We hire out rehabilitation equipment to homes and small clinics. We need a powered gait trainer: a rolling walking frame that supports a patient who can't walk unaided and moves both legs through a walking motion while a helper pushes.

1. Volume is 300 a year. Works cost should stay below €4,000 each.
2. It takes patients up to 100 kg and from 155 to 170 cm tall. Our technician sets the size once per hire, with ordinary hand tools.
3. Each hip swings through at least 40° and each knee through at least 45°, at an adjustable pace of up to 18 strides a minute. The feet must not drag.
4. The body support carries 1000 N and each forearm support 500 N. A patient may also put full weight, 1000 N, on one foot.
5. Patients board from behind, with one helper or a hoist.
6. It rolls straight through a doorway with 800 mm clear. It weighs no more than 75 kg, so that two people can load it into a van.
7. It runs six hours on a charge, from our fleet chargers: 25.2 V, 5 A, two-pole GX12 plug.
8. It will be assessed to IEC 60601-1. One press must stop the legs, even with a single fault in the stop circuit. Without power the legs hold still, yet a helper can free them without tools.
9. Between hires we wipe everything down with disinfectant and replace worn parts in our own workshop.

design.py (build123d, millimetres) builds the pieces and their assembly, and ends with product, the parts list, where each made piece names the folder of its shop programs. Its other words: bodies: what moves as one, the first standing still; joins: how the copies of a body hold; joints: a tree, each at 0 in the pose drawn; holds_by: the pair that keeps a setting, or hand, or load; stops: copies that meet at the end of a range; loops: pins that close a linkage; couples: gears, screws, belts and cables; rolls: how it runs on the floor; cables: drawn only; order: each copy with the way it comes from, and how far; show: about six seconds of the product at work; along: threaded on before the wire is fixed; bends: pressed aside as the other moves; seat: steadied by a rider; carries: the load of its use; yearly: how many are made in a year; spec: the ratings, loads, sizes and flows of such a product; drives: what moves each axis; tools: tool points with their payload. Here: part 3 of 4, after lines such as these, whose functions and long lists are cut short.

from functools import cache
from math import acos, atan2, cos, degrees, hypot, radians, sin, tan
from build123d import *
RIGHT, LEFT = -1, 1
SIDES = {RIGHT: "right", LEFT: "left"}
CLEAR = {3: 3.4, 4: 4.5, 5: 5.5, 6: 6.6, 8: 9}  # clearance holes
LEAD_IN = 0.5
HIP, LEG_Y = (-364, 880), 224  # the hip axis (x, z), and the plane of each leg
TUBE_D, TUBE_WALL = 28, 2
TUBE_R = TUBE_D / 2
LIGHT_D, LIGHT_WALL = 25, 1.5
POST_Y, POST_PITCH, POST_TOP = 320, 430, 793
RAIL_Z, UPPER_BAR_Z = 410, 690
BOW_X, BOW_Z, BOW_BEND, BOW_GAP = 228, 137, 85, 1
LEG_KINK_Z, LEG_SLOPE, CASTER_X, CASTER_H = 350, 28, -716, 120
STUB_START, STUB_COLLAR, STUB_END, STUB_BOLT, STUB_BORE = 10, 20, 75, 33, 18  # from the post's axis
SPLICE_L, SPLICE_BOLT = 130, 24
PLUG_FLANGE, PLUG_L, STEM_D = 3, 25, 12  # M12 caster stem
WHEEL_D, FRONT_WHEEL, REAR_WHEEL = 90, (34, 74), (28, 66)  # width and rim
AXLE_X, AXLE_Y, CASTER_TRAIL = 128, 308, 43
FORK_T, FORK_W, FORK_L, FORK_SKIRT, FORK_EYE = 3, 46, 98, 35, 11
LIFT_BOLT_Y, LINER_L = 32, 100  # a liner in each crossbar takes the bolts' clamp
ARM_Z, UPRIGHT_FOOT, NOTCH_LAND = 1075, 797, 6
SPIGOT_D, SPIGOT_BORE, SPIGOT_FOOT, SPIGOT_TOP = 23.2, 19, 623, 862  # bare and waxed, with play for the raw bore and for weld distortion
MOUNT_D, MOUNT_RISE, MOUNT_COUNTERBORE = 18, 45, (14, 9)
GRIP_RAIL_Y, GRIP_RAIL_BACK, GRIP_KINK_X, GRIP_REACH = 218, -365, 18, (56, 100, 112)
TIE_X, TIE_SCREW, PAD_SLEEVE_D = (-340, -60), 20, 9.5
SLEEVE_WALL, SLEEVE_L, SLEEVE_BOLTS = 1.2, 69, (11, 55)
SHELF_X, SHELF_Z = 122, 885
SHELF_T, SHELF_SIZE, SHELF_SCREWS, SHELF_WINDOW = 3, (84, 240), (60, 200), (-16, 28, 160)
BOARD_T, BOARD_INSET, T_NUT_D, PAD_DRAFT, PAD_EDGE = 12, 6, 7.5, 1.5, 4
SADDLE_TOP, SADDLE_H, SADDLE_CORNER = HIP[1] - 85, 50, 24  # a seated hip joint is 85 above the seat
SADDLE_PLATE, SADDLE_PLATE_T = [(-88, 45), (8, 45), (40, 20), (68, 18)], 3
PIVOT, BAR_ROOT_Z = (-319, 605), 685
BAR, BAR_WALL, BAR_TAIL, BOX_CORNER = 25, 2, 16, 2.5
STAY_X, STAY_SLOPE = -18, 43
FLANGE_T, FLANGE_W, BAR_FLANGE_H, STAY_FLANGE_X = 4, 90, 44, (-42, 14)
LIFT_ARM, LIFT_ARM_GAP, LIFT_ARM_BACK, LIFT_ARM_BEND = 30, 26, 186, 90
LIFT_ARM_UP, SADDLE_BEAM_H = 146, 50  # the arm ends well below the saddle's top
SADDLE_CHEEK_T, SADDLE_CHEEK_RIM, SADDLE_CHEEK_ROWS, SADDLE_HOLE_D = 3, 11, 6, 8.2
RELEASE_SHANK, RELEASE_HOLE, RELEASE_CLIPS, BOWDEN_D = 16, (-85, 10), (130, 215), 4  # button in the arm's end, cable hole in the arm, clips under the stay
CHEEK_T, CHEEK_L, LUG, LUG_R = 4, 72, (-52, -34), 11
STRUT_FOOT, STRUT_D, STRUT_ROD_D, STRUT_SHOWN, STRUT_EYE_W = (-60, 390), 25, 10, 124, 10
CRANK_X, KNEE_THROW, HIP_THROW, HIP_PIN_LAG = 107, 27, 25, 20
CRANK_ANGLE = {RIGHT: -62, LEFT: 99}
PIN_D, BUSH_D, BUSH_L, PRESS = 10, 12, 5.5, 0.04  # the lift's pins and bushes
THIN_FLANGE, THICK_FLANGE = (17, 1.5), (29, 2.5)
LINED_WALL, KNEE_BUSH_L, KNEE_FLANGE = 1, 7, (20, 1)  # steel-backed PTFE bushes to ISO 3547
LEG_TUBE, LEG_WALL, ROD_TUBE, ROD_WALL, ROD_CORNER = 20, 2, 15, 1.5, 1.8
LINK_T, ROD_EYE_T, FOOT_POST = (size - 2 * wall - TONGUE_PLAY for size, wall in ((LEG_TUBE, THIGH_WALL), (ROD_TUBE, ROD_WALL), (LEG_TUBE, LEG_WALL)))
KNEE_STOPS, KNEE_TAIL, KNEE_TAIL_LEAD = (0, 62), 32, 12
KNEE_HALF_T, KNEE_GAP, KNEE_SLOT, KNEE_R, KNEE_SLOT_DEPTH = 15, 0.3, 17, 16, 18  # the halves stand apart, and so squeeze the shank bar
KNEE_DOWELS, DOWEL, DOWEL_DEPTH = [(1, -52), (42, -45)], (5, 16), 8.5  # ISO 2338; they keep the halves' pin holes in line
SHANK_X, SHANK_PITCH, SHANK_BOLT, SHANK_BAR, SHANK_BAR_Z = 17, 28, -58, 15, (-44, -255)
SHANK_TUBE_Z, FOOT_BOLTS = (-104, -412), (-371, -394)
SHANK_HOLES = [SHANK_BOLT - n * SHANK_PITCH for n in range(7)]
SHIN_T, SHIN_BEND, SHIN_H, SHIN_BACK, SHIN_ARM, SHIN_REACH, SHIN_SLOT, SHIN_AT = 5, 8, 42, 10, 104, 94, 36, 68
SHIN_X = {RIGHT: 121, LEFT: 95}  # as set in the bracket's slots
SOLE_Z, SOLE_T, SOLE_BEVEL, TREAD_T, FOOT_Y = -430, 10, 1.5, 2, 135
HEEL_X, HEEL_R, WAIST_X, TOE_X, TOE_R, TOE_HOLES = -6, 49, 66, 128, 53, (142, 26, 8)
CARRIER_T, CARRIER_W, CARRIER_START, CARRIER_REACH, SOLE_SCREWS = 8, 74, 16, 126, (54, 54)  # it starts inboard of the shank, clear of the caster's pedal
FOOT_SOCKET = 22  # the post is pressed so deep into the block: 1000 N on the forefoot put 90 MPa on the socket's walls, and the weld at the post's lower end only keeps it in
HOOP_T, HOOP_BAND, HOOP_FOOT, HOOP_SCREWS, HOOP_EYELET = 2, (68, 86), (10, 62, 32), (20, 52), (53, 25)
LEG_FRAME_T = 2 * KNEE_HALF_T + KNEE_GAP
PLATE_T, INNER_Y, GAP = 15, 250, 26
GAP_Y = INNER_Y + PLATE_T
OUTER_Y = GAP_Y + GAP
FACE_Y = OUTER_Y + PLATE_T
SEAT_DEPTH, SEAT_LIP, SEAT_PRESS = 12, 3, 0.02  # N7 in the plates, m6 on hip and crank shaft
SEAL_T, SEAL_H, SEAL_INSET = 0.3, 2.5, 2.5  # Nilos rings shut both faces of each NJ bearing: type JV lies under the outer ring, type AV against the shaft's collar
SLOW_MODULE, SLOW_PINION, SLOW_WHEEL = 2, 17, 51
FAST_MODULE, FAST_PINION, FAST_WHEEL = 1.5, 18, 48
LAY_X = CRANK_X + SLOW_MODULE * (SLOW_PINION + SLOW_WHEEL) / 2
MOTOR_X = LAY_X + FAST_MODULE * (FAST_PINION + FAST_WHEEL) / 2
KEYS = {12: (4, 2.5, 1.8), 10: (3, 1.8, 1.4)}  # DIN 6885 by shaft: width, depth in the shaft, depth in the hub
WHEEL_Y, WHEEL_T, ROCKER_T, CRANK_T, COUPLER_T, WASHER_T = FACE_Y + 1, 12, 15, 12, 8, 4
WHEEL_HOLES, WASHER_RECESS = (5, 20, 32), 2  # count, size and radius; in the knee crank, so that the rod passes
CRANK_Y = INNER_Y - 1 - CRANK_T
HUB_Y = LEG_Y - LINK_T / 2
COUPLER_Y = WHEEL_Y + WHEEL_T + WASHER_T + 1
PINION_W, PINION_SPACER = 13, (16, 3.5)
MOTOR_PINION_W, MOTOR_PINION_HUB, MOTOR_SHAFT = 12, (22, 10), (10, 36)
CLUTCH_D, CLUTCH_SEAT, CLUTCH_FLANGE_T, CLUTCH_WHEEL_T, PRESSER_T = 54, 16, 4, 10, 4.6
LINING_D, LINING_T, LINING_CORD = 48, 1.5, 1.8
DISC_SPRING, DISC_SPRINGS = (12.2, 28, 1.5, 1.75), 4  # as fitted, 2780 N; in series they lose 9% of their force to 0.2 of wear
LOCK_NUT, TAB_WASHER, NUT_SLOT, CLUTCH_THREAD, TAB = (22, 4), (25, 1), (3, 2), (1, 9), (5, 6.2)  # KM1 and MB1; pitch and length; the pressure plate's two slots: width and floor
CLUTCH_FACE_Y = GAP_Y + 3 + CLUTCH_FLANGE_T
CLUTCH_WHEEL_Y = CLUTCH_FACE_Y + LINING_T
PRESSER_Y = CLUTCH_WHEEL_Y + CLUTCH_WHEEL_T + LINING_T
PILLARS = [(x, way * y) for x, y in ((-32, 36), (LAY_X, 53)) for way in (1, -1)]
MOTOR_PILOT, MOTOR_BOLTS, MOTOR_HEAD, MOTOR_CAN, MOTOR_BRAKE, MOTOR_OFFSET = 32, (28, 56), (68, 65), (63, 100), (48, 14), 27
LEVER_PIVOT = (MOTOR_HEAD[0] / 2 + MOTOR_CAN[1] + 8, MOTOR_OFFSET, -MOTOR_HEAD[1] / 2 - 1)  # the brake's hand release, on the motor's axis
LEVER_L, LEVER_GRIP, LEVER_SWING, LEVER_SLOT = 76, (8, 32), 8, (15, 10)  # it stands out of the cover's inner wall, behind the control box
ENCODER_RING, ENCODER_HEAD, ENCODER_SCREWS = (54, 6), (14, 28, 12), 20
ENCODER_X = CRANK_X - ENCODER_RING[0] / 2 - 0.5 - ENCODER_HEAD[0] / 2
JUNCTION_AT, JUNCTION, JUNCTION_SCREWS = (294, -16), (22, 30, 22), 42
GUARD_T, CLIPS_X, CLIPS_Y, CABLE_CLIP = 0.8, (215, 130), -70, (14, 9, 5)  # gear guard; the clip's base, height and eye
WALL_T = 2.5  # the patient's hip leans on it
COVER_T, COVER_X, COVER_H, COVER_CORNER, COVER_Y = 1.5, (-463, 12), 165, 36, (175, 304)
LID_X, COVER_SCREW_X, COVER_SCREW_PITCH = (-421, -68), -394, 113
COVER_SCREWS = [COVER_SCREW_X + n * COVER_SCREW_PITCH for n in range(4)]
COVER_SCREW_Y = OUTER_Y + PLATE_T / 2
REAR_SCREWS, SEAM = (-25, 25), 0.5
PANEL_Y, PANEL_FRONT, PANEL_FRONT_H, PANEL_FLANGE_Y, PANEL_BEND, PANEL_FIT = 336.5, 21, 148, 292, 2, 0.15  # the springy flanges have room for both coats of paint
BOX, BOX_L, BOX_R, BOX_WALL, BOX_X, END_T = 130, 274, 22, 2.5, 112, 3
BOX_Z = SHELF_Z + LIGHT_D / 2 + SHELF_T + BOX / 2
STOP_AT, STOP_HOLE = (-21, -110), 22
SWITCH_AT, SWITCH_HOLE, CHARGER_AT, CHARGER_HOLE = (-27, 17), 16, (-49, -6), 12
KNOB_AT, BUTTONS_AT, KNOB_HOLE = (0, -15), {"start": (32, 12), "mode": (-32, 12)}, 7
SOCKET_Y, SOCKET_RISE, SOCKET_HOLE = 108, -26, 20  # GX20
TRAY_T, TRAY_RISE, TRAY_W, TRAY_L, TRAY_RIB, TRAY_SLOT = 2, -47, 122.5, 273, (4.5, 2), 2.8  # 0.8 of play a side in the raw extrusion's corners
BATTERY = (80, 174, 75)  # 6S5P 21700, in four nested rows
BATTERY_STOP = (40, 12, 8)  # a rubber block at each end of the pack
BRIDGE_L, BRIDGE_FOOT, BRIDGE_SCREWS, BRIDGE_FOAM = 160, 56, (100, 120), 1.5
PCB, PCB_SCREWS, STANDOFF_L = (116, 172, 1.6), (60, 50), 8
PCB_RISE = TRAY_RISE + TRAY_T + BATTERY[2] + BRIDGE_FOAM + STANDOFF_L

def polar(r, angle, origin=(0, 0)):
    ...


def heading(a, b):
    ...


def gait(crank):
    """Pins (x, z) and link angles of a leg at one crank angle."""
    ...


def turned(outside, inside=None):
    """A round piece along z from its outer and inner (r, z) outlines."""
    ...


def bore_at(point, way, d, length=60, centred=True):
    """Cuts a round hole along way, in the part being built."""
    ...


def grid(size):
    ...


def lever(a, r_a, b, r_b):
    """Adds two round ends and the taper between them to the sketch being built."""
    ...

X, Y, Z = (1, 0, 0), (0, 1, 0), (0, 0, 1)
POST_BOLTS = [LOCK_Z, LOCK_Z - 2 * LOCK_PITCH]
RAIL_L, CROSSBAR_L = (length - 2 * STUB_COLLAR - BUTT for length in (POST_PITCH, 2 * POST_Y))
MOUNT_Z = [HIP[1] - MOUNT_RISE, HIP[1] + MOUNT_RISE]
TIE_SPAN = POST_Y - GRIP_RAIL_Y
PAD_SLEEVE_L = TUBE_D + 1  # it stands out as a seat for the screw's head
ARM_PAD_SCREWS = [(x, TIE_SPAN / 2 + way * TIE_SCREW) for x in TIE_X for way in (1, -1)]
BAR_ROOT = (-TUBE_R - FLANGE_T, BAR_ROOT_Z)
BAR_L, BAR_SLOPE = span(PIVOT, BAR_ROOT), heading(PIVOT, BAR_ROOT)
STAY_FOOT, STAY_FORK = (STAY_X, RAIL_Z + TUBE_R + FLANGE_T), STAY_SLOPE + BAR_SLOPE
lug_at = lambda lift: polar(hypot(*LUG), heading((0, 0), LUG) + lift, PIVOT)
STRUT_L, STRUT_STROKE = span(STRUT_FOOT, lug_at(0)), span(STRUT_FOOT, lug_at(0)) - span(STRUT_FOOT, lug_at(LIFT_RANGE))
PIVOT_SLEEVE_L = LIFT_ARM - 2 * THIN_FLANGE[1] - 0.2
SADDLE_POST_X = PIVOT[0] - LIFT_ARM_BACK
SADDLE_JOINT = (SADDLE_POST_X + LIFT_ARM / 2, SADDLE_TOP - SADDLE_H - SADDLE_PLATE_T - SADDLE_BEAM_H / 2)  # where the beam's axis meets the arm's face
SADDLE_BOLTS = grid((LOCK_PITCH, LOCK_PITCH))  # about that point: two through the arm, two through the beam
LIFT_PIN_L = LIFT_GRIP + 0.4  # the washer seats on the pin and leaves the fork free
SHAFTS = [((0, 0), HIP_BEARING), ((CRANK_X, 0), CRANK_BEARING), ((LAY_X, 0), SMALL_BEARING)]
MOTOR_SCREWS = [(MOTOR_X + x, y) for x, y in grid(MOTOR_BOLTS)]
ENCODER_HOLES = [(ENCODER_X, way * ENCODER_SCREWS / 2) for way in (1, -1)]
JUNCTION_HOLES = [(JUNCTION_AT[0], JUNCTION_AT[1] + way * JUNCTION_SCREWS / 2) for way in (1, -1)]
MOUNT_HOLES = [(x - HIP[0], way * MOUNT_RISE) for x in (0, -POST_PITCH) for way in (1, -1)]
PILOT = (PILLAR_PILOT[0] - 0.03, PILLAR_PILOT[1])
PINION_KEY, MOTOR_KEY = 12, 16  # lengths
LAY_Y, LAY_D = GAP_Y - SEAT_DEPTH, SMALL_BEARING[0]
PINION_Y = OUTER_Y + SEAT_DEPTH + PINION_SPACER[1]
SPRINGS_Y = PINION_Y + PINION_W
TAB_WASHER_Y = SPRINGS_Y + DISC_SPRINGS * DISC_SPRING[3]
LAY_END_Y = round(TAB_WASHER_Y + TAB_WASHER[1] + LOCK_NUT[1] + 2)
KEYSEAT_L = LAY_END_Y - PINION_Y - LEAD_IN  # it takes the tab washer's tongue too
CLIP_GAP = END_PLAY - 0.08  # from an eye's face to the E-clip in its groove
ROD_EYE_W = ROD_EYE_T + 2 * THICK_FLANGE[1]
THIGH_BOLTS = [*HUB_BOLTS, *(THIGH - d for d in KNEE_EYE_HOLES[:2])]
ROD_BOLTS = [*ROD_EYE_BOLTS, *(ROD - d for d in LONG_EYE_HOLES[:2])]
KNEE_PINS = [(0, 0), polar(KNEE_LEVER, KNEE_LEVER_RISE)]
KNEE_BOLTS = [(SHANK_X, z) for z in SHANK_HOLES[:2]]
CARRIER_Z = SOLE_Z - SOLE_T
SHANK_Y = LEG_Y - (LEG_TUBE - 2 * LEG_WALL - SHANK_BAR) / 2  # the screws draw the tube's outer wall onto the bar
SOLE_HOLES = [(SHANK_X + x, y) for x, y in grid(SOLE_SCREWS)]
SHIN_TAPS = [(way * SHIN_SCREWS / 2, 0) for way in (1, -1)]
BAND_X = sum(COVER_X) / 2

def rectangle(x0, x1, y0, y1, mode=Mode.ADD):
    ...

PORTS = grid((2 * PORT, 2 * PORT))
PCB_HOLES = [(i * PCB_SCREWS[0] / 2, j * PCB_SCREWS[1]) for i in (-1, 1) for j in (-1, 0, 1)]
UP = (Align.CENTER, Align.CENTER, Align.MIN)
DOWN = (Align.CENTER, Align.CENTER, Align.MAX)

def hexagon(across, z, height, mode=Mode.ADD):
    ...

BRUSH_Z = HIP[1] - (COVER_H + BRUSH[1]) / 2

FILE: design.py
MOTOR_KEY_Z, BAIL = MOTOR_SHAFT[1] - MOTOR_KEY - 3, 4


def make_gear_motor():
    (size, depth), (d, length) = MOTOR_HEAD, MOTOR_CAN
    with BuildPart() as motor:
        with BuildSketch():
            with Locations((0, (MOTOR_OFFSET + d / 2 - size / 2) / 2)):
                RectangleRounded(size, size / 2 + MOTOR_OFFSET + d / 2, 8)
        extrude(amount=-depth)
        Cylinder(MOTOR_PILOT / 2 - 0.05, 3, align=UP)
        with Locations(Plane((size / 2 - 1, *LEVER_PIVOT[1:]), z_dir=X)):
            Cylinder(d / 2, length + 1, align=UP)
            Cylinder(MOTOR_BRAKE[0] / 2, length + 1 + MOTOR_BRAKE[1], align=UP)
        bore_at((0, 0, 0), Z, MOTOR_SHAFT[0] + 0.05, 40)
        for way in (1, -1):
            bore_at(Vector(LEVER_PIVOT) + Vector(0, way * MOTOR_BRAKE[0] / 2, 0), Y, BAIL + 0.1, 2 * BAIL + 0.2)
        for centre in grid(MOTOR_BOLTS):
            bore_at((*centre, 0), Z, 6, 26)
    return motor.part


def make_brake_lever():
    """A bail on two trunnions, along -z from its pivot. Pulled back, it lifts the brake; the brake's springs return it."""
    r, (d, grip) = MOTOR_BRAKE[0] / 2, LEVER_GRIP
    with BuildPart() as bail:
        with BuildSketch(Plane.YZ):
            Circle(r + BAIL)
            Circle(r + 0.3, mode=Mode.SUBTRACT)
            rectangle(-2 * r, 2 * r, BAIL, 2 * r, Mode.SUBTRACT)
        extrude(amount=BAIL / 2 + 1, both=True)
        with Locations(*[Plane((0, way * r, 0), z_dir=Y) for way in (1, -1)]):
            Cylinder(BAIL / 2, 1.5 * BAIL)
        add(turned([(d / 2 - 1, -LEVER_L), (d / 2, 1 - LEVER_L), (d / 2, grip - LEVER_L), (2.5, grip - LEVER_L), (2.5, -r - 1)]))
    return bail.part


def make_motor_shaft():
    d, length = MOTOR_SHAFT
    with BuildPart() as shaft:
        add(turned([(d / 2, -19.9), (d / 2, length)]))
        with BuildSketch(Plane((d / 2 - KEYS[d][1], 0, MOTOR_KEY_Z + MOTOR_KEY / 2), x_dir=Z, z_dir=X)):
            SlotCenterToCenter(MOTOR_KEY, KEYS[d][0])
        extrude(amount=d / 2, mode=Mode.SUBTRACT)
    return shaft.part


def make_encoder_head():
    with BuildPart() as head:
        Box(*ENCODER_HEAD, align=UP)
        for way in (1, -1):
            bore_at((0, way * ENCODER_SCREWS / 2, 0), Z, CLEAR[3])
    return head.part


def make_junction():
    with BuildPart() as block:
        Box(*JUNCTION, align=UP)
        Box(JUNCTION[0], JUNCTION_SCREWS + 10, 4, align=UP)
        for way in (1, -1):
            bore_at((0, way * JUNCTION_SCREWS / 2, 0), Z, CLEAR[4])
    return block.part


def make_gland():
    with BuildPart() as gland:
        add(turned([(8, -8), (8, 3), (7.6, 3), (7.6, 5.5), (10.6, 5.5), (10.6, 19), (7.6, 25)]))
        hexagon(19, 0, 3.5)
        Hole(HARNESS_D / 2 + 0.1)
    return gland.part


def make_block(*size):
    with BuildPart() as block:
        Box(*size, align=UP)
    return block.part


def make_tyre(width, rim):
    with BuildPart() as tyre:
        Cylinder(WHEEL_D / 2, width)
        fillet(tyre.edges().filter_by(GeomType.CIRCLE), 6)
        Hole(rim / 2)
    return tyre.part

def make_wheel_hub(width, rim):
    w, boss = width / 2, FRONT_WHEEL[0] / 2 + 1
    return turned([(11, -boss), (13, 2 - w), (rim / 2 - 4, 2 - w), (rim / 2, -w), (rim / 2, w), (rim / 2 - 4, w - 2), (13, w - 2), (11, boss)], [(6.05, -boss), (6.05, boss)])


def make_wheel_sleeve():
    w, boss = FORK_W / 2 - FORK_T, FRONT_WHEEL[0] / 2 + 1.1
    return turned([(8, -w), (8, -boss), (6, -boss), (6, boss), (8, boss), (8, w)], [(4.1, -w), (4.1, w)])


RACE_R, RACE_Z, STEM_L, CASTER_SLOT = 31, CASTER_H - 9, 22, (38, 78, 12, 4)
PEDAL_RIVET = (70, 88, 5)


def make_caster_stem():
    """Origin on the floor under the swivel."""
    with BuildPart() as stem:
        add(turned([(14, RACE_Z - 8), (14, RACE_Z - 5.1), (8, RACE_Z - 5.1), (8, RACE_Z + 0.1), (RACE_R, RACE_Z + 0.1), (RACE_R - 4, CASTER_H - 4), (STEM_D / 2, CASTER_H - 4), (STEM_D / 2, CASTER_H + STEM_L)]))
        with PolarLocations(RACE_R - 2, 4, 45), Locations((0, 0, RACE_Z + 2)):
            Box(12, 7, 4, align=UP, mode=Mode.SUBTRACT)
        hexagon(30, CASTER_H - 4, 4)
    return stem.part


@cache
def make_caster_fork():
    axle, nose, w = (CASTER_TRAIL, WHEEL_D / 2), 80, FORK_W / 2
    with BuildPart() as fork:
        with BuildSketch(Plane.XZ):
            Polygon((-RACE_R, RACE_Z), (-RACE_R, 92), (-16, 72), (14, 54), polar(12, 215, axle), polar(12, -10, axle), (60, 68), (nose, 80), (nose, RACE_Z - 8), (RACE_R, RACE_Z - 4), (RACE_R, RACE_Z), align=None)
            with Locations(axle):
                Circle(12)
        extrude(amount=RACE_R, both=True)
        with BuildSketch():
            lever((0, 0), RACE_R, (nose - w, 0), w)
            rectangle(0, nose, -w, w)
        extrude(amount=CASTER_H, mode=Mode.INTERSECT)
        for s in SIDES:
            with Locations((axle[0], s * (w + 10), 0)):
                Box(2 * nose, 20, 80, align=UP, mode=Mode.SUBTRACT)
        with Locations((nose / 2, 0, 0)):
            Box(2 * nose - 20, 2 * (w - FORK_T), RACE_Z - 13, align=UP, mode=Mode.SUBTRACT)
        with BuildSketch(Plane.XZ), Locations((CASTER_SLOT[0], CASTER_SLOT[1])):
            SlotOverall(*CASTER_SLOT[2:], rotation=90)
        extrude(amount=RACE_R, both=True, mode=Mode.SUBTRACT)
        with Locations(Plane((axle[0], 0, axle[1]), z_dir=Y)):
            Cylinder(6, 2 * w)
        with Locations(Plane((PEDAL_RIVET[0], 0, PEDAL_RIVET[1]), z_dir=Y)):
            Cylinder(PEDAL_RIVET[2] / 2, 2 * w + 3)
        add(turned([(14.2, RACE_Z - 14), (14.2, RACE_Z - 5), (8.05, RACE_Z - 5), (8.05, RACE_Z + 1)]), mode=Mode.SUBTRACT)
    return fork.part


def make_caster_pedal():
    # A short pedal, so that the foot clears it however the caster swivels
    with BuildPart() as pedal:
        with BuildSketch(Plane.XZ):
            Polygon((68, 106), (92, 103), (108, 93), (116, 97), (118, 94), (110, 87), (106, 73), (99, 73), (95, 85), (84, 90), (68, 99), align=None)
        extrude(amount=FORK_W / 2 + 2, both=True)
        with Locations((103, 0, 77)):
            Box(30, FORK_W - 10, 8, align=UP, mode=Mode.SUBTRACT)
        add(make_caster_fork(), mode=Mode.SUBTRACT)
    return pedal.part


def make_caster_cap():
    return turned([(10, 0), (10, 1), (6, 3)])


STRUT_PISTON, STRUT_GUIDE, STRUT_NECK, STRUT_SOCKET = 10, 15, 52, (-17, 0, 38)


def make_strut_rod():
    """Along z from the lower eye, with the release head and the socket for its Bowden cable."""
    piston = STRUT_SHOWN + STRUT_GUIDE
    with BuildPart() as rod:
        add(turned([(STRUT_ROD_D / 2, 8), (STRUT_ROD_D / 2, piston), (STRUT_D / 2 - 2.05, piston), (STRUT_D / 2 - 2.05, piston + STRUT_PISTON)]))
        with Locations(Plane.XZ):
            Cylinder(10, BAR - 0.4)
        with Locations((0, 0, 15)):
            Box(16, 16, 22)
        with Locations((-8, 0, 22)):
            Box(14, 10, 8, align=(Align.MAX, Align.CENTER, Align.CENTER))
        with Locations(STRUT_SOCKET):
            Cylinder(3.5, 14, align=DOWN)
        bore_at((0, 0, 0), Y, 8.2)
    return rod.part


def make_strut_cylinder():
    r, room, rod = STRUT_D / 2, STRUT_SHOWN + STRUT_GUIDE, STRUT_ROD_D / 2 + 0.05
    with BuildPart() as cylinder:
        add(turned([(r - 1, STRUT_SHOWN), (r, STRUT_SHOWN + 1), (r, STRUT_L - STRUT_NECK), (9, STRUT_L - STRUT_NECK + 2), (9, STRUT_L - 16)]))
        with Locations((0, 0, STRUT_L - 10)):
            Box(16, STRUT_EYE_W, 20)
        with Locations(Plane((0, 0, STRUT_L), z_dir=Y)):
            Cylinder(10, STRUT_EYE_W)
        bore_at((0, 0, STRUT_L), Y, PIN_D + 0.1)
        add(turned([(rod, STRUT_SHOWN), (rod, room), (r - 2, room), (r - 2, room + STRUT_PISTON + STRUT_STROKE)]), mode=Mode.SUBTRACT)
    return cylinder.part


def make_release_button():
    """Plugs the lift arm's end, 33 below the saddle's top. The button lies below its guard ring, and must be turned before it can be pressed; one piece."""
    inside = LIFT_ARM - 2 * BAR_WALL + 0.8  # over its ribs
    with BuildPart() as button:
        with BuildSketch():
            RectangleRounded(inside, inside, 2)
        extrude(amount=-RELEASE_SHANK)
        with BuildSketch():
            RectangleRounded(LIFT_ARM, LIFT_ARM, BOX_CORNER)
        extrude(amount=3)
        add(turned([(14, 3), (13, 11)], [(11, 3), (11, 11)]))
        add(turned([(9, 3), (9, 8), (8, 9)]))
    return button.part


# Panel parts: z = 0 is the panel's outer face for the stop button, switch, sockets and harness plug, and its inner face for the stop contacts and potentiometer.

def make_stop_button():
    return turned([(STOP_HOLE / 2, -12), (STOP_HOLE / 2, 0), (13, 0), (13, 4), (10, 4), (10, 6), (14, 6), (14.5, 8), (14.5, 15), (12, 18)])


def make_stop_contacts():
    with BuildPart() as block:
        Box(30, 30, 32, align=DOWN)
        Cylinder(STOP_HOLE / 2, 11, align=DOWN, mode=Mode.SUBTRACT)
    return block.part


def make_push_switch():
    r = SWITCH_HOLE / 2
    return turned([(6, -30), (6, -20), (r, -20), (r, 0), (r + 1, 0), (r + 0.5, 1.5), (6, 1.5), (6, 1), (5.5, 1), (5.5, 2)])


def make_round_socket(size, proud):
    """GX12 and GX20 panel sockets."""
    r = size / 2
    with BuildPart() as socket:
        add(turned([(r - 2, -14), (r - 2, -9), (r, -9), (r, 0), (r + 1.5, 0), (r + 1.5, 2), (r, 2), (r, proud)]))
        bore_at((0, 0, proud), Z, size - 5, 8)
    return socket.part


PLUG_LENGTH, HARNESS_D = 36, 8


def make_harness_plug():
    r = SOCKET_HOLE / 2
    return turned([(r + 1.5, 2.5), (r + 1.5, 11), (r, 11), (r, 30), (6, PLUG_LENGTH)], [(r, 2.5), (r, 8.2), (0, 8.2), (0, PLUG_LENGTH)])


def make_potentiometer():
    return turned([(8.5, -10), (8.5, 0), (KNOB_HOLE / 2, 0), (KNOB_HOLE / 2, 7), (3, 7), (3, 16)])


def make_knob():
    return turned([(10, 0), (9, 12)], [(3, 0), (3, 8.5), (0, 8.5), (0, 12)])


# ================================================================ assembly: where each copy lies, what it moves with, and in which order it goes in

PLACES, BODIES, JOINS, PARTS = {}, {"frame": []}, [], {}
BACK, BELOW = (-1, 0, 0), (0, 0, -1)


def along(point, z=Z, x=None):
    return Location(Plane(point, x_dir=x, z_dir=z))


def in_side(y, point, angle=0, facing=RIGHT):
    """A piece's xy in a side plane, its x at angle above forward, its z to the side named."""
    return along((point[0], y, point[1]), (0, facing, 0), (cos(radians(angle)), 0, sin(radians(angle))))


def axial(y, point, angle, facing=RIGHT):
    """A piece's z in a side plane at angle above forward, its y to the side named."""
    return along((point[0], y, point[1]), (cos(radians(angle)), 0, sin(radians(angle))), (facing * sin(radians(angle)), 0, -facing * cos(radians(angle))))


def way_of(place, local=Z):
    return [round(v, 5) for v in (place * Pos(local)).position - place.position]


def point_of(place, local=(0, 0, 0)):
    return [round(v, 3) for v in (place * Pos(local)).position]


def copy(piece, place, body="frame"):
    PLACES.setdefault(piece, []).append(place)
    name = f"{piece}-{len(PLACES[piece])}"
    BODIES.setdefault(body, []).append(name)
    return name


def join(how, first, *others):
    JOINS.extend([first, other, how] for other in others)


def threadlock(host, screws):
    join("glue", host, *screws)


class Bench(list):
    """The steps of one assembly; what it puts in moves with its body."""

    def __init__(self, body="frame"):
        self.body = body

    def step(self, names, way=None, travel=40):
        self.append({"put": names, **({"from": list(way), "travel": travel} if way else {})})

    def put(self, piece, places, way=None, travel=40, body=None):
        names = [copy(piece, place, body or self.body) for place in (places if isinstance(places, list) else [places])]
        self.step(names, way, travel)
        return names if isinstance(places, list) else names[0]

    def mount(self, name, group, way=None, travel=40):
        self.append({"group": name, "steps": list(group)})
        self.step(["@" + name], way, travel)

    def screws(self, piece, heads, body=None):
        """Screws come in along their axes; heads are their places."""
        return self.put(piece, heads, way_of(heads[0]), int(piece.rpartition("x")[2]) + 4, body)

    def bolts(self, size, length, heads, grip, body=None):
        self.screws(f"Button screw M{size}x{length}", heads, body)
        self.put(f"Lock nut M{size}", [head * Pos(0, 0, -grip) * Rot(180, 0, 0) for head in heads], way_of(heads[0], BELOW), length - grip + 4, body)

    def bushes(self, piece, eye, middle, width, flange):
        for flip in (0, 180):
            place = middle * Rot(flip, 0, 0) * Pos(0, 0, -width / 2 - flange[1])
            join("press", eye, self.put(piece, place, way_of(place, BELOW), 12))

    def pin(self, piece, middle, grip, body=None):
        """A headed pin from the side of middle's z, kept in from the other."""
        pin = self.put(piece, middle * Pos(0, 0, grip / 2 + 2.5) * Rot(180, 0, 0), way_of(middle), grip + 4, body)
        self.retain(pin, middle * Rot(180, 0, 0) * Pos(0, 0, grip / 2), body)

    def retain(self, shaft, face, body=None):
        self.put("Wide washer M5", face, way_of(face), 8, body)
        threadlock(shaft, self.screws("Button screw M5x12", [face * Pos(0, 0, 1.2)], body))


def meshing(angle, teeth, mate):
    """The angle of a gear that lies ahead of one that stands at angle."""
    return 180 + (180 - angle * teeth) / mate


def lower_side(s):
    name, y, side = SIDES[s], s * POST_Y, Bench()
    stub_at = lambda x, z, way: along(Vector(x, y, z) + Vector(way) * STUB_START, way, Z)
    front = Bench()
    post = front.put(f"Front post {name}", Pos(0, y, 0))
    for z, way in ((RAIL_Z, BACK), (RAIL_Z, (0, -s, 0)), (UPPER_BAR_Z, (0, -s, 0))):
        join("weld", post, front.put("Stub", stub_at(0, z, way), way, 15))
    halves = [front.put("Fork half", along((AXLE_X, s * AXLE_Y, BOW_Z - TUBE_R - FORK_T), Z, (0, way, 0)), BELOW, 15) for way in (s, -s)]
    join("weld", halves[0], post, halves[1])
    rear, place = Bench(), Pos(-POST_PITCH, y, 0)
    post = rear.put("Rear post", place)
    plug = rear.put("Caster plug", Pos(CASTER_X, y, CASTER_H), BELOW, 32)
    join("weld", post, plug, rear.put("Stub", stub_at(-POST_PITCH, RAIL_Z, X), X, 15), rear.put("Brace hoop", place, (-0.7071, 0, 0.7071), 30))
    side.mount(f"{name} front post", front)
    side.put("Side rail", Pos(-POST_PITCH / 2, y, RAIL_Z), BACK, 60)
    side.mount(f"{name} rear post", rear, BACK, 60)
    side.bolts(6, 40, [Pos(x, y, RAIL_Z + TUBE_R) for x in (-STUB_BOLT, STUB_BOLT - POST_PITCH)], TUBE_D)

    axle, swivel = in_side(s * AXLE_Y, (AXLE_X, WHEEL_D / 2), 0, s), Pos(CASTER_X, y, 0)
    PARTS[name, "front tyre"] = copy("Front tyre", axle, f"{name} front wheel")
    side.step([PARTS[name, "front tyre"], copy("Front hub", axle, f"{name} front wheel"), copy("Axle sleeve", axle)], BELOW, 70)
    side.bolts(8, 60, [axle * Pos(0, 0, FORK_W / 2)], FORK_W)
    axle, fork = in_side(y, (CASTER_X + CASTER_TRAIL, WHEEL_D / 2)), f"{name} caster"
    PARTS[name, "rear tyre"] = copy("Caster tyre", axle, f"{name} rear wheel")
    stem = copy("Caster stem", swivel)
    threadlock(plug, [stem])
    side.step([stem, copy("Caster fork", swivel, fork), copy("Caster pedal", swivel, fork), PARTS[name, "rear tyre"], copy("Caster hub", axle, f"{name} rear wheel"),
               *[copy("Caster cap", axle * Rot(flip, 0, 0) * Pos(0, 0, FORK_W / 2), fork) for flip in (0, 180)]], BELOW, 28)
    return side


def lower_frame(order):
    order.mount("right side", lower_side(RIGHT))
    for name, z, bolt_way in (("Lower crossbar", RAIL_Z, Z), ("Upper crossbar", UPPER_BAR_Z, X)):
        bar = Bench()
        join("glue", bar.put(name, along((0, 0, z), Z, Y)), bar.put("Crossbar liner", along((0, -LINER_L / 2, z), Y, bolt_way), Y, (CROSSBAR_L + LINER_L) / 2 + 5))
        order.mount(name.lower(), bar, Y, 60)
    order.put("Splice", along((BOW_X, -SPLICE_L / 2, BOW_Z), Y, Z), Y, 70)
    order.mount("left side", lower_side(LEFT), Y, 70)
    heads = [Pos(0, s * (POST_Y - STUB_BOLT), z + TUBE_R) for s in SIDES for z in (RAIL_Z, UPPER_BAR_Z)] + [Pos(BOW_X, s * SPLICE_BOLT, BOW_Z + TUBE_R) for s in SIDES]
    order.bolts(6, 40, heads, TUBE_D)


def lift(order):
    frame = Bench()
    bar = frame.put("Lift bar", axial(0, PIVOT, BAR_SLOPE, LEFT))
    sleeve = frame.put("Pivot sleeve", in_side(PIVOT_SLEEVE_L / 2, PIVOT), (0, RIGHT, 0), 32)
    stay = frame.put("Lift stay", STAY, BELOW, 20)
    join("weld", bar, sleeve, stay, frame.put("Bar flange", along((BAR_ROOT[0], 0, UPPER_BAR_Z), X, Z), X, 15))
    join("weld", stay, frame.put("Stay flange", Pos(0, 0, RAIL_Z + TUBE_R), BELOW, 15), *[frame.put("Stay cheek", in_side(s * (BAR + CHEEK_T) / 2, STRUT_FOOT), (0, s, 0), 50) for s in SIDES])
    frame.bushes("Pivot bush", sleeve, in_side(0, PIVOT), PIVOT_SLEEVE_L, THIN_FLANGE)
    join("glue", stay, *frame.put("Cable clip", STAY_CLIPS, way_of(STAY, X), 10))
    order.mount("lift frame", frame, BACK, 60)
    order.bolts(8, 45, [along((TUBE_R, s * LIFT_BOLT_Y, UPPER_BAR_Z), X) for s in SIDES], TUBE_D + FLANGE_T)
    order.bolts(8, 45, [Pos(0, s * LIFT_BOLT_Y, STAY_FOOT[1]) for s in SIDES], TUBE_D + FLANGE_T)

    arm = Bench("saddle arm")
    tube = arm.put("Lift arm", Pos(PIVOT[0], 0, PIVOT[1]))
    join("weld", tube, *[arm.put("Arm cheek", in_side(s * (LIFT_ARM + CHEEK_T) / 2, PIVOT), (0, s, 0), 15) for s in SIDES])
    carrier = Bench(arm.body)
    beam = carrier.put("Saddle beam", along((SADDLE_JOINT[0], 0, SADDLE_JOINT[1]), X, Z))
    join("weld", beam, carrier.put("Saddle plate", SADDLE * Pos(0, 0, -SADDLE_PLATE_T), Z, 15))
    cheek = lambda s: arm.put("Saddle cheek", in_side(s * (LIFT_ARM + SADDLE_CHEEK_T) / 2, SADDLE_JOINT), (0, s, 0), 15)
    cheek(LEFT)
    arm.mount("saddle carrier", carrier, Z, 60)
    cheek(RIGHT)
    arm.bolts(8, 50, [in_side(-LIFT_ARM / 2 - SADDLE_CHEEK_T, SADDLE_JOINT) * Pos(centre) for centre in SADDLE_BOLTS], LIFT_ARM + 2 * SADDLE_CHEEK_T)
    join("press", tube, arm.put("Release button", RELEASE, Z, RELEASE_SHANK + 4))
    order.mount("saddle arm", arm, BACK, 50)
    order.pin("Lift pin", in_side(0, PIVOT), LIFT_PIN_L, "saddle arm")
    order.step([copy("Strut rod", STRUT_PLACE, "strut rod"), copy("Strut cylinder", STRUT_PLACE, "strut cylinder")], way_of(STRUT_PLACE, X), 60)
    order.bolts(8, 45, [in_side(-BAR / 2 - CHEEK_T, STRUT_FOOT)], BAR + 2 * CHEEK_T)  # a pivot: its lock nut is only run up
    order.put("Strut spacer", [in_side(s * (STRUT_EYE_W / 2 + 0.1), lug_at(0), 0, s) for s in SIDES], BELOW, 30, "saddle arm")
    order.pin("Lift pin", in_side(0, lug_at(0)), LIFT_PIN_L, "saddle arm")


SADDLE, RELEASE = Pos(HIP[0], 0, SADDLE_TOP - SADDLE_H), Pos(SADDLE_POST_X, 0, PIVOT[1] + LIFT_ARM_UP)
STAY, STRUT_PLACE = axial(0, STAY_FOOT, 180 - STAY_SLOPE), axial(0, STRUT_FOOT, heading(STRUT_FOOT, lug_at(0)))
STAY_CLIPS = [STAY * along((BAR / 2, 0, distance), X, Z) for distance in RELEASE_CLIPS]


def upper_side(order, s):
    name, y, side = SIDES[s], s * POST_Y, Bench()
    rail = side.put(f"Arm rail {name}", Pos(0, y, ARM_Z))
    for x in (0, -POST_PITCH):
        upright = side.put("Upright", Pos(x, y, UPRIGHT_FOOT), BELOW, 15)
        join("weld", upright, rail, side.put("Spigot", Pos(x, y, SPIGOT_FOOT), BELOW, 70), *side.put("Mount bush", [in_side(s * FACE_Y, (x, z), 0, s) for z in MOUNT_Z], (0, s, 0), 32))
        if x == 0:
            join("weld", upright, side.put("Guard sleeve", Pos(TUBE_D, y, UPRIGHT_FOOT), X, 15))
    ties = side.put("Rail tie", [Pos(x, y - s * TIE_SPAN / 2, ARM_Z) for x in TIE_X], (0, -s, 0), 15)
    join("weld", rail, *ties)
    for tie, x in zip(ties, TIE_X):
        join("weld", tie, *side.put("Pad sleeve", [Pos(x, y - s * across, ARM_Z + TUBE_R - PAD_SLEEVE_L) for at, across in ARM_PAD_SCREWS if at == x], Z, 32))
    PARTS[name, "arm rail"], PARTS[name, "grip rail"] = rail, side.put(f"Grip rail {name}", Pos(0, s * GRIP_RAIL_Y, ARM_Z), (0, -s, 0), 15)
    join("weld", PARTS[name, "grip rail"], *ties)
    order.mount(f"{name} upper frame", side, Z, 155)
    order.bolts(6, 40, [along((x + TUBE_R, y, z), X) for x in (0, -POST_PITCH) for z in POST_BOLTS], TUBE_D)


def drive(order, s):
    name, pose, out, inward = SIDES[s], gait(CRANK_ANGLE[s]), (0, s, 0), (0, -s, 0)
    thigh, crank, lay, motor = (f"{name} {body}" for body in ("thigh", "crank", "countershaft", "motor"))
    spot = lambda centre: (HIP[0] + centre[0], HIP[1] - s * centre[1])
    outboard = lambda level, centre=(0, 0), angle=0: in_side(s * level, spot(centre), angle, s)
    inboard = lambda level, centre=(0, 0), angle=0: in_side(s * level, spot(centre), angle, -s)
    hip_at, crank_at, lay_at, motor_at = (0, 0), (CRANK_X, 0), (LAY_X, 0), (MOTOR_X, 0)
    hip_key, crank_key = pose["hip"] + 90, CRANK_ANGLE[s] + 180
    lay_key = meshing(crank_key, SLOW_WHEEL, SLOW_PINION)
    motor_key = meshing(lay_key, FAST_WHEEL, FAST_PINION)
    inner_rings = {thigh: [], crank: [], lay: []}

    def bearings(bench, chassis, level, place, way):
        for body, size, (centre, _) in zip(inner_rings, ("NJ206", "NJ205", "6001"), SHAFTS):
            floor = place(level, centre)
            if body != lay:
                bench.put(f"Seat seal {size}", floor * Pos(0, 0, SEAL_T) * Rot(180, 0, 0), way, 20)
                floor *= Pos(0, 0, SEAL_T)
            outer, inner = copy(f"Bearing {size} outer ring", floor), copy(f"Bearing {size} inner ring", floor, body)
            bench.step([outer, inner], way, 20)
            join("press", chassis, outer)
            inner_rings[body].append(inner)

    def collar_seals(level, place):
        for body, size, (centre, bearing) in zip(inner_rings, ("NJ206", "NJ205"), SHAFTS):
            unit.put(f"Collar seal {size}", place(level, centre) * Pos(0, 0, SEAL_T + bearing[3]), out, 45, body)

    unit = Bench()
    inner_plate = unit.put("Inner plate", outboard(INNER_Y))
    bearings(unit, inner_plate, GAP_Y - SEAT_DEPTH, outboard, out)
    geared, pinion_y = Bench(motor), CLUTCH_WHEEL_Y - 1 - MOTOR_PINION_HUB[1]
    PARTS[name, "motor"] = [copy("Gear motor", outboard(INNER_Y, motor_at)), copy("Motor shaft", outboard(INNER_Y, motor_at, motor_key), motor)]
    lever_place = outboard(INNER_Y, motor_at) * Pos(LEVER_PIVOT)
    PARTS[name, "lever pivot"] = point_of(lever_place)
    geared.step([*PARTS[name, "motor"], copy("Brake lever", lever_place, f"{name} brake lever")])
    key = outboard(INNER_Y + MOTOR_KEY_Z, motor_at, motor_key)
    geared.put("Key 3x16", key, way_of(key, X), 8)
    pinion = outboard(pinion_y, motor_at, motor_key)
    PARTS[name, "motor pinion"] = geared.put("Motor pinion", pinion, out, 26)
    threadlock(PARTS[name, "motor pinion"], geared.screws("Set screw M4x6", [pinion * Pos(-MOTOR_PINION_HUB[0] / 2, 0, MOTOR_PINION_HUB[1] / 2) * Rot(0, -90, 0)]))
    unit.mount(f"{name} motor", geared, inward, 42)
    threadlock(PARTS[name, "motor"][0], unit.screws("Cap screw M6x25", [outboard(GAP_Y, centre) for centre in MOTOR_SCREWS]))
    unit.put("Encoder head", outboard(GAP_Y, (ENCODER_X, 0)), out, 20)
    unit.screws("Cap screw M3x20", [outboard(GAP_Y + ENCODER_HEAD[2], centre) for centre in ENCODER_HOLES])
    unit.put("Pillar", [outboard(GAP_Y - PILOT[1], centre) for centre in PILLARS], out, 10)
    collar_seals(GAP_Y - SEAT_DEPTH, outboard)
    shafts = {thigh: unit.put("Hip shaft", outboard(HUB_Y + LEAD_IN, hip_at, hip_key), out, 56, thigh),
              crank: unit.put("Crank shaft", outboard(CRANK_Y + WASHER_RECESS + LEAD_IN, crank_at, crank_key), out, 32, crank)}
    join("glue", shafts[crank], unit.put("Encoder ring", outboard(GAP_Y + ENCODER_HEAD[2] - ENCODER_RING[1], crank_at), out, 55, crank))
    collar_seals(OUTER_Y + SEAT_DEPTH, inboard)
    clutch, on_lay = Bench(lay), lambda level: outboard(level, lay_at, lay_key)
    clutch.put("Countershaft", on_lay(LAY_Y))
    for piece, level in (("Friction disc", CLUTCH_FACE_Y), ("Lining seal", CLUTCH_FACE_Y + LINING_T / 2), ("Clutch wheel", CLUTCH_WHEEL_Y),
                         ("Friction disc", PRESSER_Y - LINING_T), ("Lining seal", PRESSER_Y - LINING_T / 2), ("Pressure plate", PRESSER_Y), ("Clutch spacer", PRESSER_Y + PRESSER_T)):
        PARTS[name, piece.lower()] = clutch.put(piece, on_lay(level), out, LAY_END_Y - level + 4)
    unit.mount(f"{name} clutch", clutch, out, 36)
    chassis = Bench()
    outer_plate = chassis.put("Outer plate", outboard(OUTER_Y))
    bearings(chassis, outer_plate, OUTER_Y + SEAT_DEPTH, inboard, inward)
    guard = chassis.put("Gear guard", outboard(OUTER_Y - GUARD_T), inward, 10)
    join("glue", guard, outer_plate, *chassis.put("Cable clip", [inboard(OUTER_Y - GUARD_T, (x, CLIPS_Y)) for x in CLIPS_X], inward, 10))  # transfer tape
    chassis.put("Junction block", inboard(OUTER_Y, JUNCTION_AT), inward, 15)
    chassis.screws("Button screw M4x12", [inboard(OUTER_Y - 4, centre) for centre in JUNCTION_HOLES])
    unit.mount(f"{name} outer plate", chassis, out, 50)
    for body, shaft in shafts.items():
        join("press", shaft, *inner_rings[body])  # the countershaft slides in its rings, so that the clutch follows its wear
    threadlock(inner_plate, unit.screws("Cap screw M6x55", [outboard(FACE_Y, centre) for centre in PILLARS]))

    def end_screw(bench, face, body):
        bench.put("End washer", face, way_of(face), 8, body)
        threadlock(shafts[body], bench.screws("Countersunk screw M6x20", [face * Pos(0, 0, WASHER_T)], body))

    def with_pin(piece, place, body, pin, pin_place):
        arm = Bench(body)
        PARTS[name, piece.lower()] = arm.put(piece, place)
        join("press", PARTS[name, piece.lower()], arm.put(pin, pin_place, way_of(pin_place, BELOW), 40), shafts[body])
        unit.mount(f"{name} {piece.lower()}", arm, way_of(pin_place), 20)

    for piece, t, body, centre, angle, pin in (("Rocker", ROCKER_T, thigh, hip_at, hip_key, "rocker_pin"), ("Crank wheel", WHEEL_T, crank, crank_at, crank_key, "hip_pin")):
        with_pin(piece, in_side(s * (WHEEL_Y + t / 2) + t / 2, spot(centre), angle), body, "Coupler pin", in_side(s * WHEEL_Y, pose[pin], 0, s))
        end_screw(unit, outboard(WHEEL_Y + t, centre), body)
    unit.put("Pinion spacer", on_lay(PINION_Y - PINION_SPACER[1]), out, 34, lay)
    unit.put("Key 4x12", on_lay(LAY_END_Y - KEYSEAT_L), out, 30, lay)
    PARTS[name, "drive pinion"] = unit.put("Drive pinion", on_lay(PINION_Y), out, 30, lay)
    for n in range(DISC_SPRINGS):
        unit.put("Disc spring", (inboard if n % 2 else outboard)(SPRINGS_Y + (n + n % 2) * DISC_SPRING[3], lay_at), out, 18, lay)
    unit.put("Tab washer", on_lay(TAB_WASHER_Y), out, 12, lay)
    unit.put("Clutch nut", on_lay(TAB_WASHER_Y + TAB_WASHER[1]), out, 12, lay)
    link, pins = Bench(f"{name} coupler"), (pose["rocker_pin"], pose["hip_pin"])
    coupler = link.put("Coupler", in_side(s * (COUPLER_Y + COUPLER_T / 2), pins[0], heading(*pins)))
    join("press", coupler, *link.put("Coupler bush", [in_side(s * COUPLER_Y, pin, 0, s) for pin in pins], inward, 12))
    unit.mount(f"{name} coupler", link, out, 16)
    for body, pin in zip((thigh, crank), pins):
        unit.put("E-clip", in_side(s * (COUPLER_Y + COUPLER_T + CLIP_GAP), pin, 90, s), BELOW, 18, body)
    with_pin("Knee crank", inboard(CRANK_Y + CRANK_T, crank_at, crank_key), crank, "Crank pin", in_side(s * (CRANK_Y + CRANK_T), pose["crank_pin"], 0, -s))
    end_screw(unit, inboard(CRANK_Y + WASHER_RECESS, crank_at), crank)
    order.mount(f"{name} drive", unit, inward, 40)
    threadlock(outer_plate, order.screws("Cap screw M8x30", [outboard(FACE_Y + TUBE_D - MOUNT_COUNTERBORE[1], centre) for centre in MOUNT_HOLES]))

    order.mount(f"{name} leg", leg(s), inward, 26)
    join("press", shafts[thigh], PARTS[name, "Hip hub"])
    end_screw(order, inboard(HUB_Y), thigh)
    order.put("E-clip", in_side(s * (LEG_Y - ROD_EYE_W / 2 - CLIP_GAP), pose["crank_pin"], -90, -s), Z, 18, crank)

    tub, bottom, top = Bench(), HIP[1] - COVER_H / 2, HIP[1] + COVER_H / 2
    band = tub.put(f"Cover band {name}", Pos(BAND_X, s * COVER_Y[0], bottom))
    join("weld", band, tub.put("Cover wall", outboard(COVER_Y[0]), inward, 10))
    tub.put("Cable gland", inboard(COVER_Y[0], JUNCTION_AT), inward, 12)
    tub.put("Gland nut", outboard(COVER_Y[0] + WALL_T, JUNCTION_AT), out, 12)
    brush = lambda way: along((0, s * LEG_Y, BRUSH_Z), (0, 0, way), X)
    brushes = PARTS[name, "brushes"] = [tub.put(f"Brush strip {name}", brush(-s), BELOW, 10)]
    join("glue", band, brushes[0])
    order.mount(f"{name} cover", tub, inward, 165)
    flat = lambda z: along((COVER_SCREW_X, s * COVER_SCREW_Y, z + COVER_T / 2 - s * COVER_T / 2), (0, 0, s), X)
    order.put("Cover lid", flat(top - COVER_T), Z, 20)
    slot_plate = order.put("Slot plate", flat(bottom), BELOW, 15)
    brushes.append(order.put(f"Brush strip {name}", brush(s), out, 15))
    join("glue", slot_plate, brushes[1])
    order.put("Side panel", along((0, s * PANEL_Y, HIP[1]), out, (0, 0, s)), out, 50)
    for way, z in ((Z, top + PANEL_FIT + COVER_T), (BELOW, bottom - PANEL_FIT - COVER_T)):
        order.screws("Button screw M4x10", [along((x, s * COVER_SCREW_Y, z), way) for x in COVER_SCREWS])
    order.screws("Button screw M4x10", [along((COVER_X[0], s * COVER_SCREW_Y, HIP[1] + z), BACK) for z in REAR_SCREWS])

def leg(s):
    name, pose, y, out, inward = SIDES[s], gait(CRANK_ANGLE[s]), s * LEG_Y, (0, s, 0), (0, -s, 0)

    def link(body, tube, start, angle, eyes, size, length, bolts, width):
        """A tube with an eye bolted into each end; eyes: (piece, centre, which way it faces, bush, thickness, flange)."""
        bench, place = Bench(f"{name} {body}"), axial(y, start, angle, s)
        PARTS[name, tube] = bench.put(tube, place)
        for piece, centre, facing, bush, t, flange in eyes:
            middle = in_side(y, centre, angle + facing)
            PARTS[name, piece] = bench.put(piece, middle, way_of(middle, X), 115)
            if bush:
                bench.bushes(bush, PARTS[name, piece], middle, t, flange)
        bench.bolts(size, length, [place * Pos(0, width / 2, z) * Rot(-90, 0, 0) for z in bolts], width)
        return bench

    thigh = link("thigh", "Thigh tube", HIP, pose["hip"] - 90, [("Hip hub", HIP, 180, None, 0, 0), ("Knee eye", pose["knee"], 0, "Knee bush", LINK_T, KNEE_FLANGE)], 5, 30, THIGH_BOLTS, LEG_TUBE)
    join("glue", PARTS[name, "Thigh tube"], PARTS[name, "Hip hub"])
    rod = link("rod", "Rod tube", pose["crank_pin"], heading(pose["crank_pin"], pose["rod_pin"]),
               [(eye, pose[pin], facing, "Rod bush", ROD_EYE_T, THICK_FLANGE) for eye, pin, facing in (("Rod eye", "crank_pin", 180), ("Long rod eye", "rod_pin", 0))], 4, 25, ROD_BOLTS, ROD_TUBE)

    knee = Pos(pose["knee"][0], 0, pose["knee"][1]) * Rot(0, -pose["shank"], 0)
    up, down = way_of(knee), way_of(knee, BELOW)
    across = lambda level, x, z, facing=s: knee * in_side(s * level, (x, z), 0, facing)
    upright = lambda level: knee * along((SHANK_X, s * level, 0), Z, (s, 0, 0))
    shank = Bench(f"{name} shank")
    half = lambda hand: (f"Knee half {SIDES[hand]}", across(LEG_Y + s * hand * KNEE_GAP / 2, 0, 0, RIGHT))
    PARTS[name, "knee half"] = shank.put(*half(s))
    join("press", PARTS[name, "knee half"], *shank.put("Dowel 5x16", [across(LEG_Y - DOWEL[1] / 2, *centre) for centre in KNEE_DOWELS], inward, 12))
    shank.put("Shank bar", upright(LEG_Y), inward, 15)
    shank.put(*half(-s), inward, 15)
    middle = sum(SHANK_HOLES[:2]) / 2
    shank.put("Shin bracket", across(LEG_Y - LEG_FRAME_T / 2, SHIN_X[s] - SHIN_ARM, middle, -s), inward, 15)
    shank.bolts(6, 45, [across(LEG_Y + LEG_FRAME_T / 2, *centre) for centre in KNEE_BOLTS], LEG_FRAME_T + SHIN_T)
    shin_y = s * (LEG_Y - LEG_FRAME_T / 2 - SHIN_AT)
    shin = knee * along((SHIN_X[s] - SHIN_T, shin_y, middle), BACK, (0, -1, 0))
    shin_plate = shank.put(f"Shin plate {name}", shin, way_of(shin), 10)
    shank.screws("Black screw M5x10", [knee * along((SHIN_X[s], shin_y + x, middle), X) for x, _ in SHIN_TAPS])
    join("glue", shin_plate, shank.put("Shin pad", shin * Pos(0, 0, SHIN_T), way_of(shin), 30))
    shank.put("Shank tube", upright(SHANK_Y), down, 175)
    shank.screws("Black screw M5x10", [across(SHANK_Y + LEG_TUBE / 2, SHANK_X, z) for z in SHANK_HOLES[2:4]])

    foot, sole = Bench(shank.body), knee * Pos(0, s * FOOT_Y, CARRIER_Z)
    carrier = foot.put("Foot carrier", knee * along((SHANK_X, s * SHANK_Y, CARRIER_Z - CARRIER_T / 2), Z, (-s, 0, 0)))
    block = foot.put("Foot block", knee * along((SHANK_X, s * SHANK_Y, CARRIER_Z), Z, (-s, 0, 0)), up, 10)
    post = foot.put("Foot post", upright(SHANK_Y), up, FOOT_SOCKET + 5)
    join("press", block, post)
    join("weld", block, carrier, post)
    shoe = Bench(shank.body)
    PARTS[name, "footplate"] = shoe.put("Footplate", sole)
    shoe.put("Heel hoop", sole * along((HOOP_FOOT[1], -HEEL_R - HOOP_T, 0), Y, BACK), up, 20)
    for hand in SIDES:
        shoe.screws("Button screw M4x10", [sole * along((x, hand * (HEEL_R + HOOP_T), SOLE_T / 2), (0, hand, 0)) for x in HOOP_SCREWS])
    join("glue", PARTS[name, "footplate"], shoe.put("Tread", sole * Pos(0, 0, SOLE_T), up, 20))
    foot.mount(f"{name} shoe", shoe, up, 20)
    threadlock(carrier, foot.screws("Countersunk screw M5x16", [sole * Pos(*centre, SOLE_T) for centre in SOLE_HOLES]))
    shank.mount(f"{name} foot", foot, down, 70)
    shank.bolts(5, 30, [across(SHANK_Y + LEG_TUBE / 2, SHANK_X, z) for z in FOOT_BOLTS], LEG_TUBE)
    PARTS[name, "sole"] = point_of(sole, (SHANK_X + HEEL_R, 0, SOLE_T))

    whole = Bench(shank.body)
    whole.mount(f"{name} shank", shank)
    tail_first = way_of(in_side(y, pose["knee"], pose["hip"] + 90 + KNEE_TAIL_LEAD), X)
    for body, bench, centre, way in (("thigh", thigh, KNEE_PINS[0], tail_first), ("rod", rod, KNEE_PINS[1], up)):
        whole.mount(f"{name} {body}", bench, way, 60)
        whole.pin("Knee pin", across(LEG_Y, *centre), LEG_FRAME_T)
    return whole


IN_BOX = Pos(BOX_X, 0, BOX_Z)


def controls(order):
    guard = Bench()
    bow = guard.put("Shelf bow", Pos(TUBE_D, 0, SHELF_Z))
    join("weld", bow, *[guard.put(f"Guard rail {SIDES[s]}", Pos(TUBE_D, s * POST_Y, UPRIGHT_FOOT), BACK, 15) for s in SIDES], guard.put("Shelf plate", Pos(BOX_X, 0, SHELF_Z + LIGHT_D / 2), Z, 15))
    order.mount("guard", guard, Z, 72)
    for s in SIDES:
        order.bolts(6, 40, [in_side(s * (POST_Y + TUBE_R), (TUBE_D, UPRIGHT_FOOT + z), 0, s) for z in SLEEVE_BOLTS], TUBE_D)  # shear pins: the lock nuts are only run up

    def panel_part(bench, piece, face, nut, wall):
        bench.put(piece, face, way_of(face), 34)
        bench.put(nut, face * Pos(0, 0, -wall) * Rot(180, 0, 0), way_of(face, BELOW), 30)

    tray, deck = Bench(), IN_BOX * Pos(0, 0, TRAY_RISE)
    sheet = tray.put("Tray", deck)
    join("press", sheet, *tray.put("Clinch nut M4", [deck * Pos(centre) * Rot(180, 0, 0) for centre in grid(BRIDGE_SCREWS)], BELOW, 8))
    join("glue", sheet, *tray.put("Battery stop", [deck * Pos(0, way * (BATTERY[1] + BATTERY_STOP[1]) / 2, TRAY_T) for way in (1, -1)], Z, 10))
    tray.put("Battery", deck * Pos(0, 0, TRAY_T), Z, 10)
    bridge, roof = Bench(), deck * Pos(0, 0, TRAY_T + BATTERY[2] + BRIDGE_FOAM)
    hat = bridge.put("Battery bridge", roof)
    join("press", hat, *bridge.put("Standoff M3x8", [roof * Pos(centre) for centre in PCB_HOLES], BELOW, 12))
    join("glue", hat, bridge.put("Battery pad", roof * Pos(0, 0, -BRIDGE_FOAM), BELOW, 80))
    join("glue", hat, *bridge.put("Battery pad", [roof * along((way * BATTERY[0] / 2, 0, -BATTERY[2] / 2), (way, 0, 0), Z) for way in (1, -1)], BELOW, 80))
    tray.mount("bridge", bridge, Z, 80)
    tray.screws("Button screw M4x8", [deck * Pos(*centre, 2 * TRAY_T) for centre in grid(BRIDGE_SCREWS)])
    tray.put("Controller board", IN_BOX * Pos(0, 0, PCB_RISE), Z, 15)
    tray.screws("Button screw M3x6", [IN_BOX * Pos(*centre, PCB_RISE + PCB[2]) for centre in PCB_HOLES])

    box = Bench()
    box.put("Control box", in_side(0, (BOX_X, BOX_Z)))
    stop = IN_BOX * Pos(*STOP_AT, BOX / 2)
    box.put("Stop button", stop, Z, 16)
    box.put("Stop contacts", stop * Pos(0, 0, -BOX_WALL), BELOW, 14)
    for s in SIDES:
        panel_part(box, "Harness socket", SOCKETS[s], "Panel nut M20", BOX_WALL)
    box.mount("tray", tray, Y, 280)
    for s in SIDES:
        end, face = Bench(), lambda centre: IN_BOX * in_side(s * (BOX_L / 2 + END_T), centre, 0, s)
        end.put(f"End plate {SIDES[s]}", IN_BOX * in_side(s * (BOX_L + END_T) / 2, (0, 0)))
        if s == RIGHT:
            panel_part(end, "Main switch", face(SWITCH_AT), "Panel nut M16", END_T)
            panel_part(end, "Charging socket", face(CHARGER_AT), "Panel nut M12", END_T)
        else:
            for piece, centre in zip(("Push button", "Lamp button"), BUTTONS_AT.values()):
                panel_part(end, piece, face(centre), "Panel nut M16", END_T)
            pot = end.put("Potentiometer", face(KNOB_AT) * Pos(0, 0, -END_T), (0, -s, 0), 20)
            end.put("Panel nut M7", face(KNOB_AT), (0, s, 0), 16)
            join("press", pot, end.put("Speed knob", face(KNOB_AT) * Pos(0, 0, 4.5), (0, s, 0), 12))
        box.mount(f"{SIDES[s]} end plate", end, (0, s, 0), 34)
        box.screws("Button screw M4x10", [face(centre) for centre in PORTS])
    order.mount("control box", box, Z, 100)
    order.screws("Button screw M5x10", [along((BOX_X + x, y, SHELF_Z + LIGHT_D / 2), BELOW) for x, y in grid(SHELF_SCREWS)])
    order.put("Harness plug", list(SOCKETS.values()), BACK, 12)


SOCKETS = {s: IN_BOX * along((-BOX / 2, s * SOCKET_Y, SOCKET_RISE), BACK) for s in SIDES}


def padded(board, pad, place, screws, body="frame", turned_over=False):
    bench = Bench(body)
    wood = bench.put(board, place * Pos(0, 0, BOARD_T) * Rot(180, 0, 0) if turned_over else place)
    join("press", wood, *bench.put("T-nut M6", [place * Pos(*centre, BOARD_T) * Rot(180, 0, 0) for centre in screws], way_of(place), 14))  # held by their prongs
    join("glue", wood, bench.put(pad, place, way_of(place), 16))
    return bench
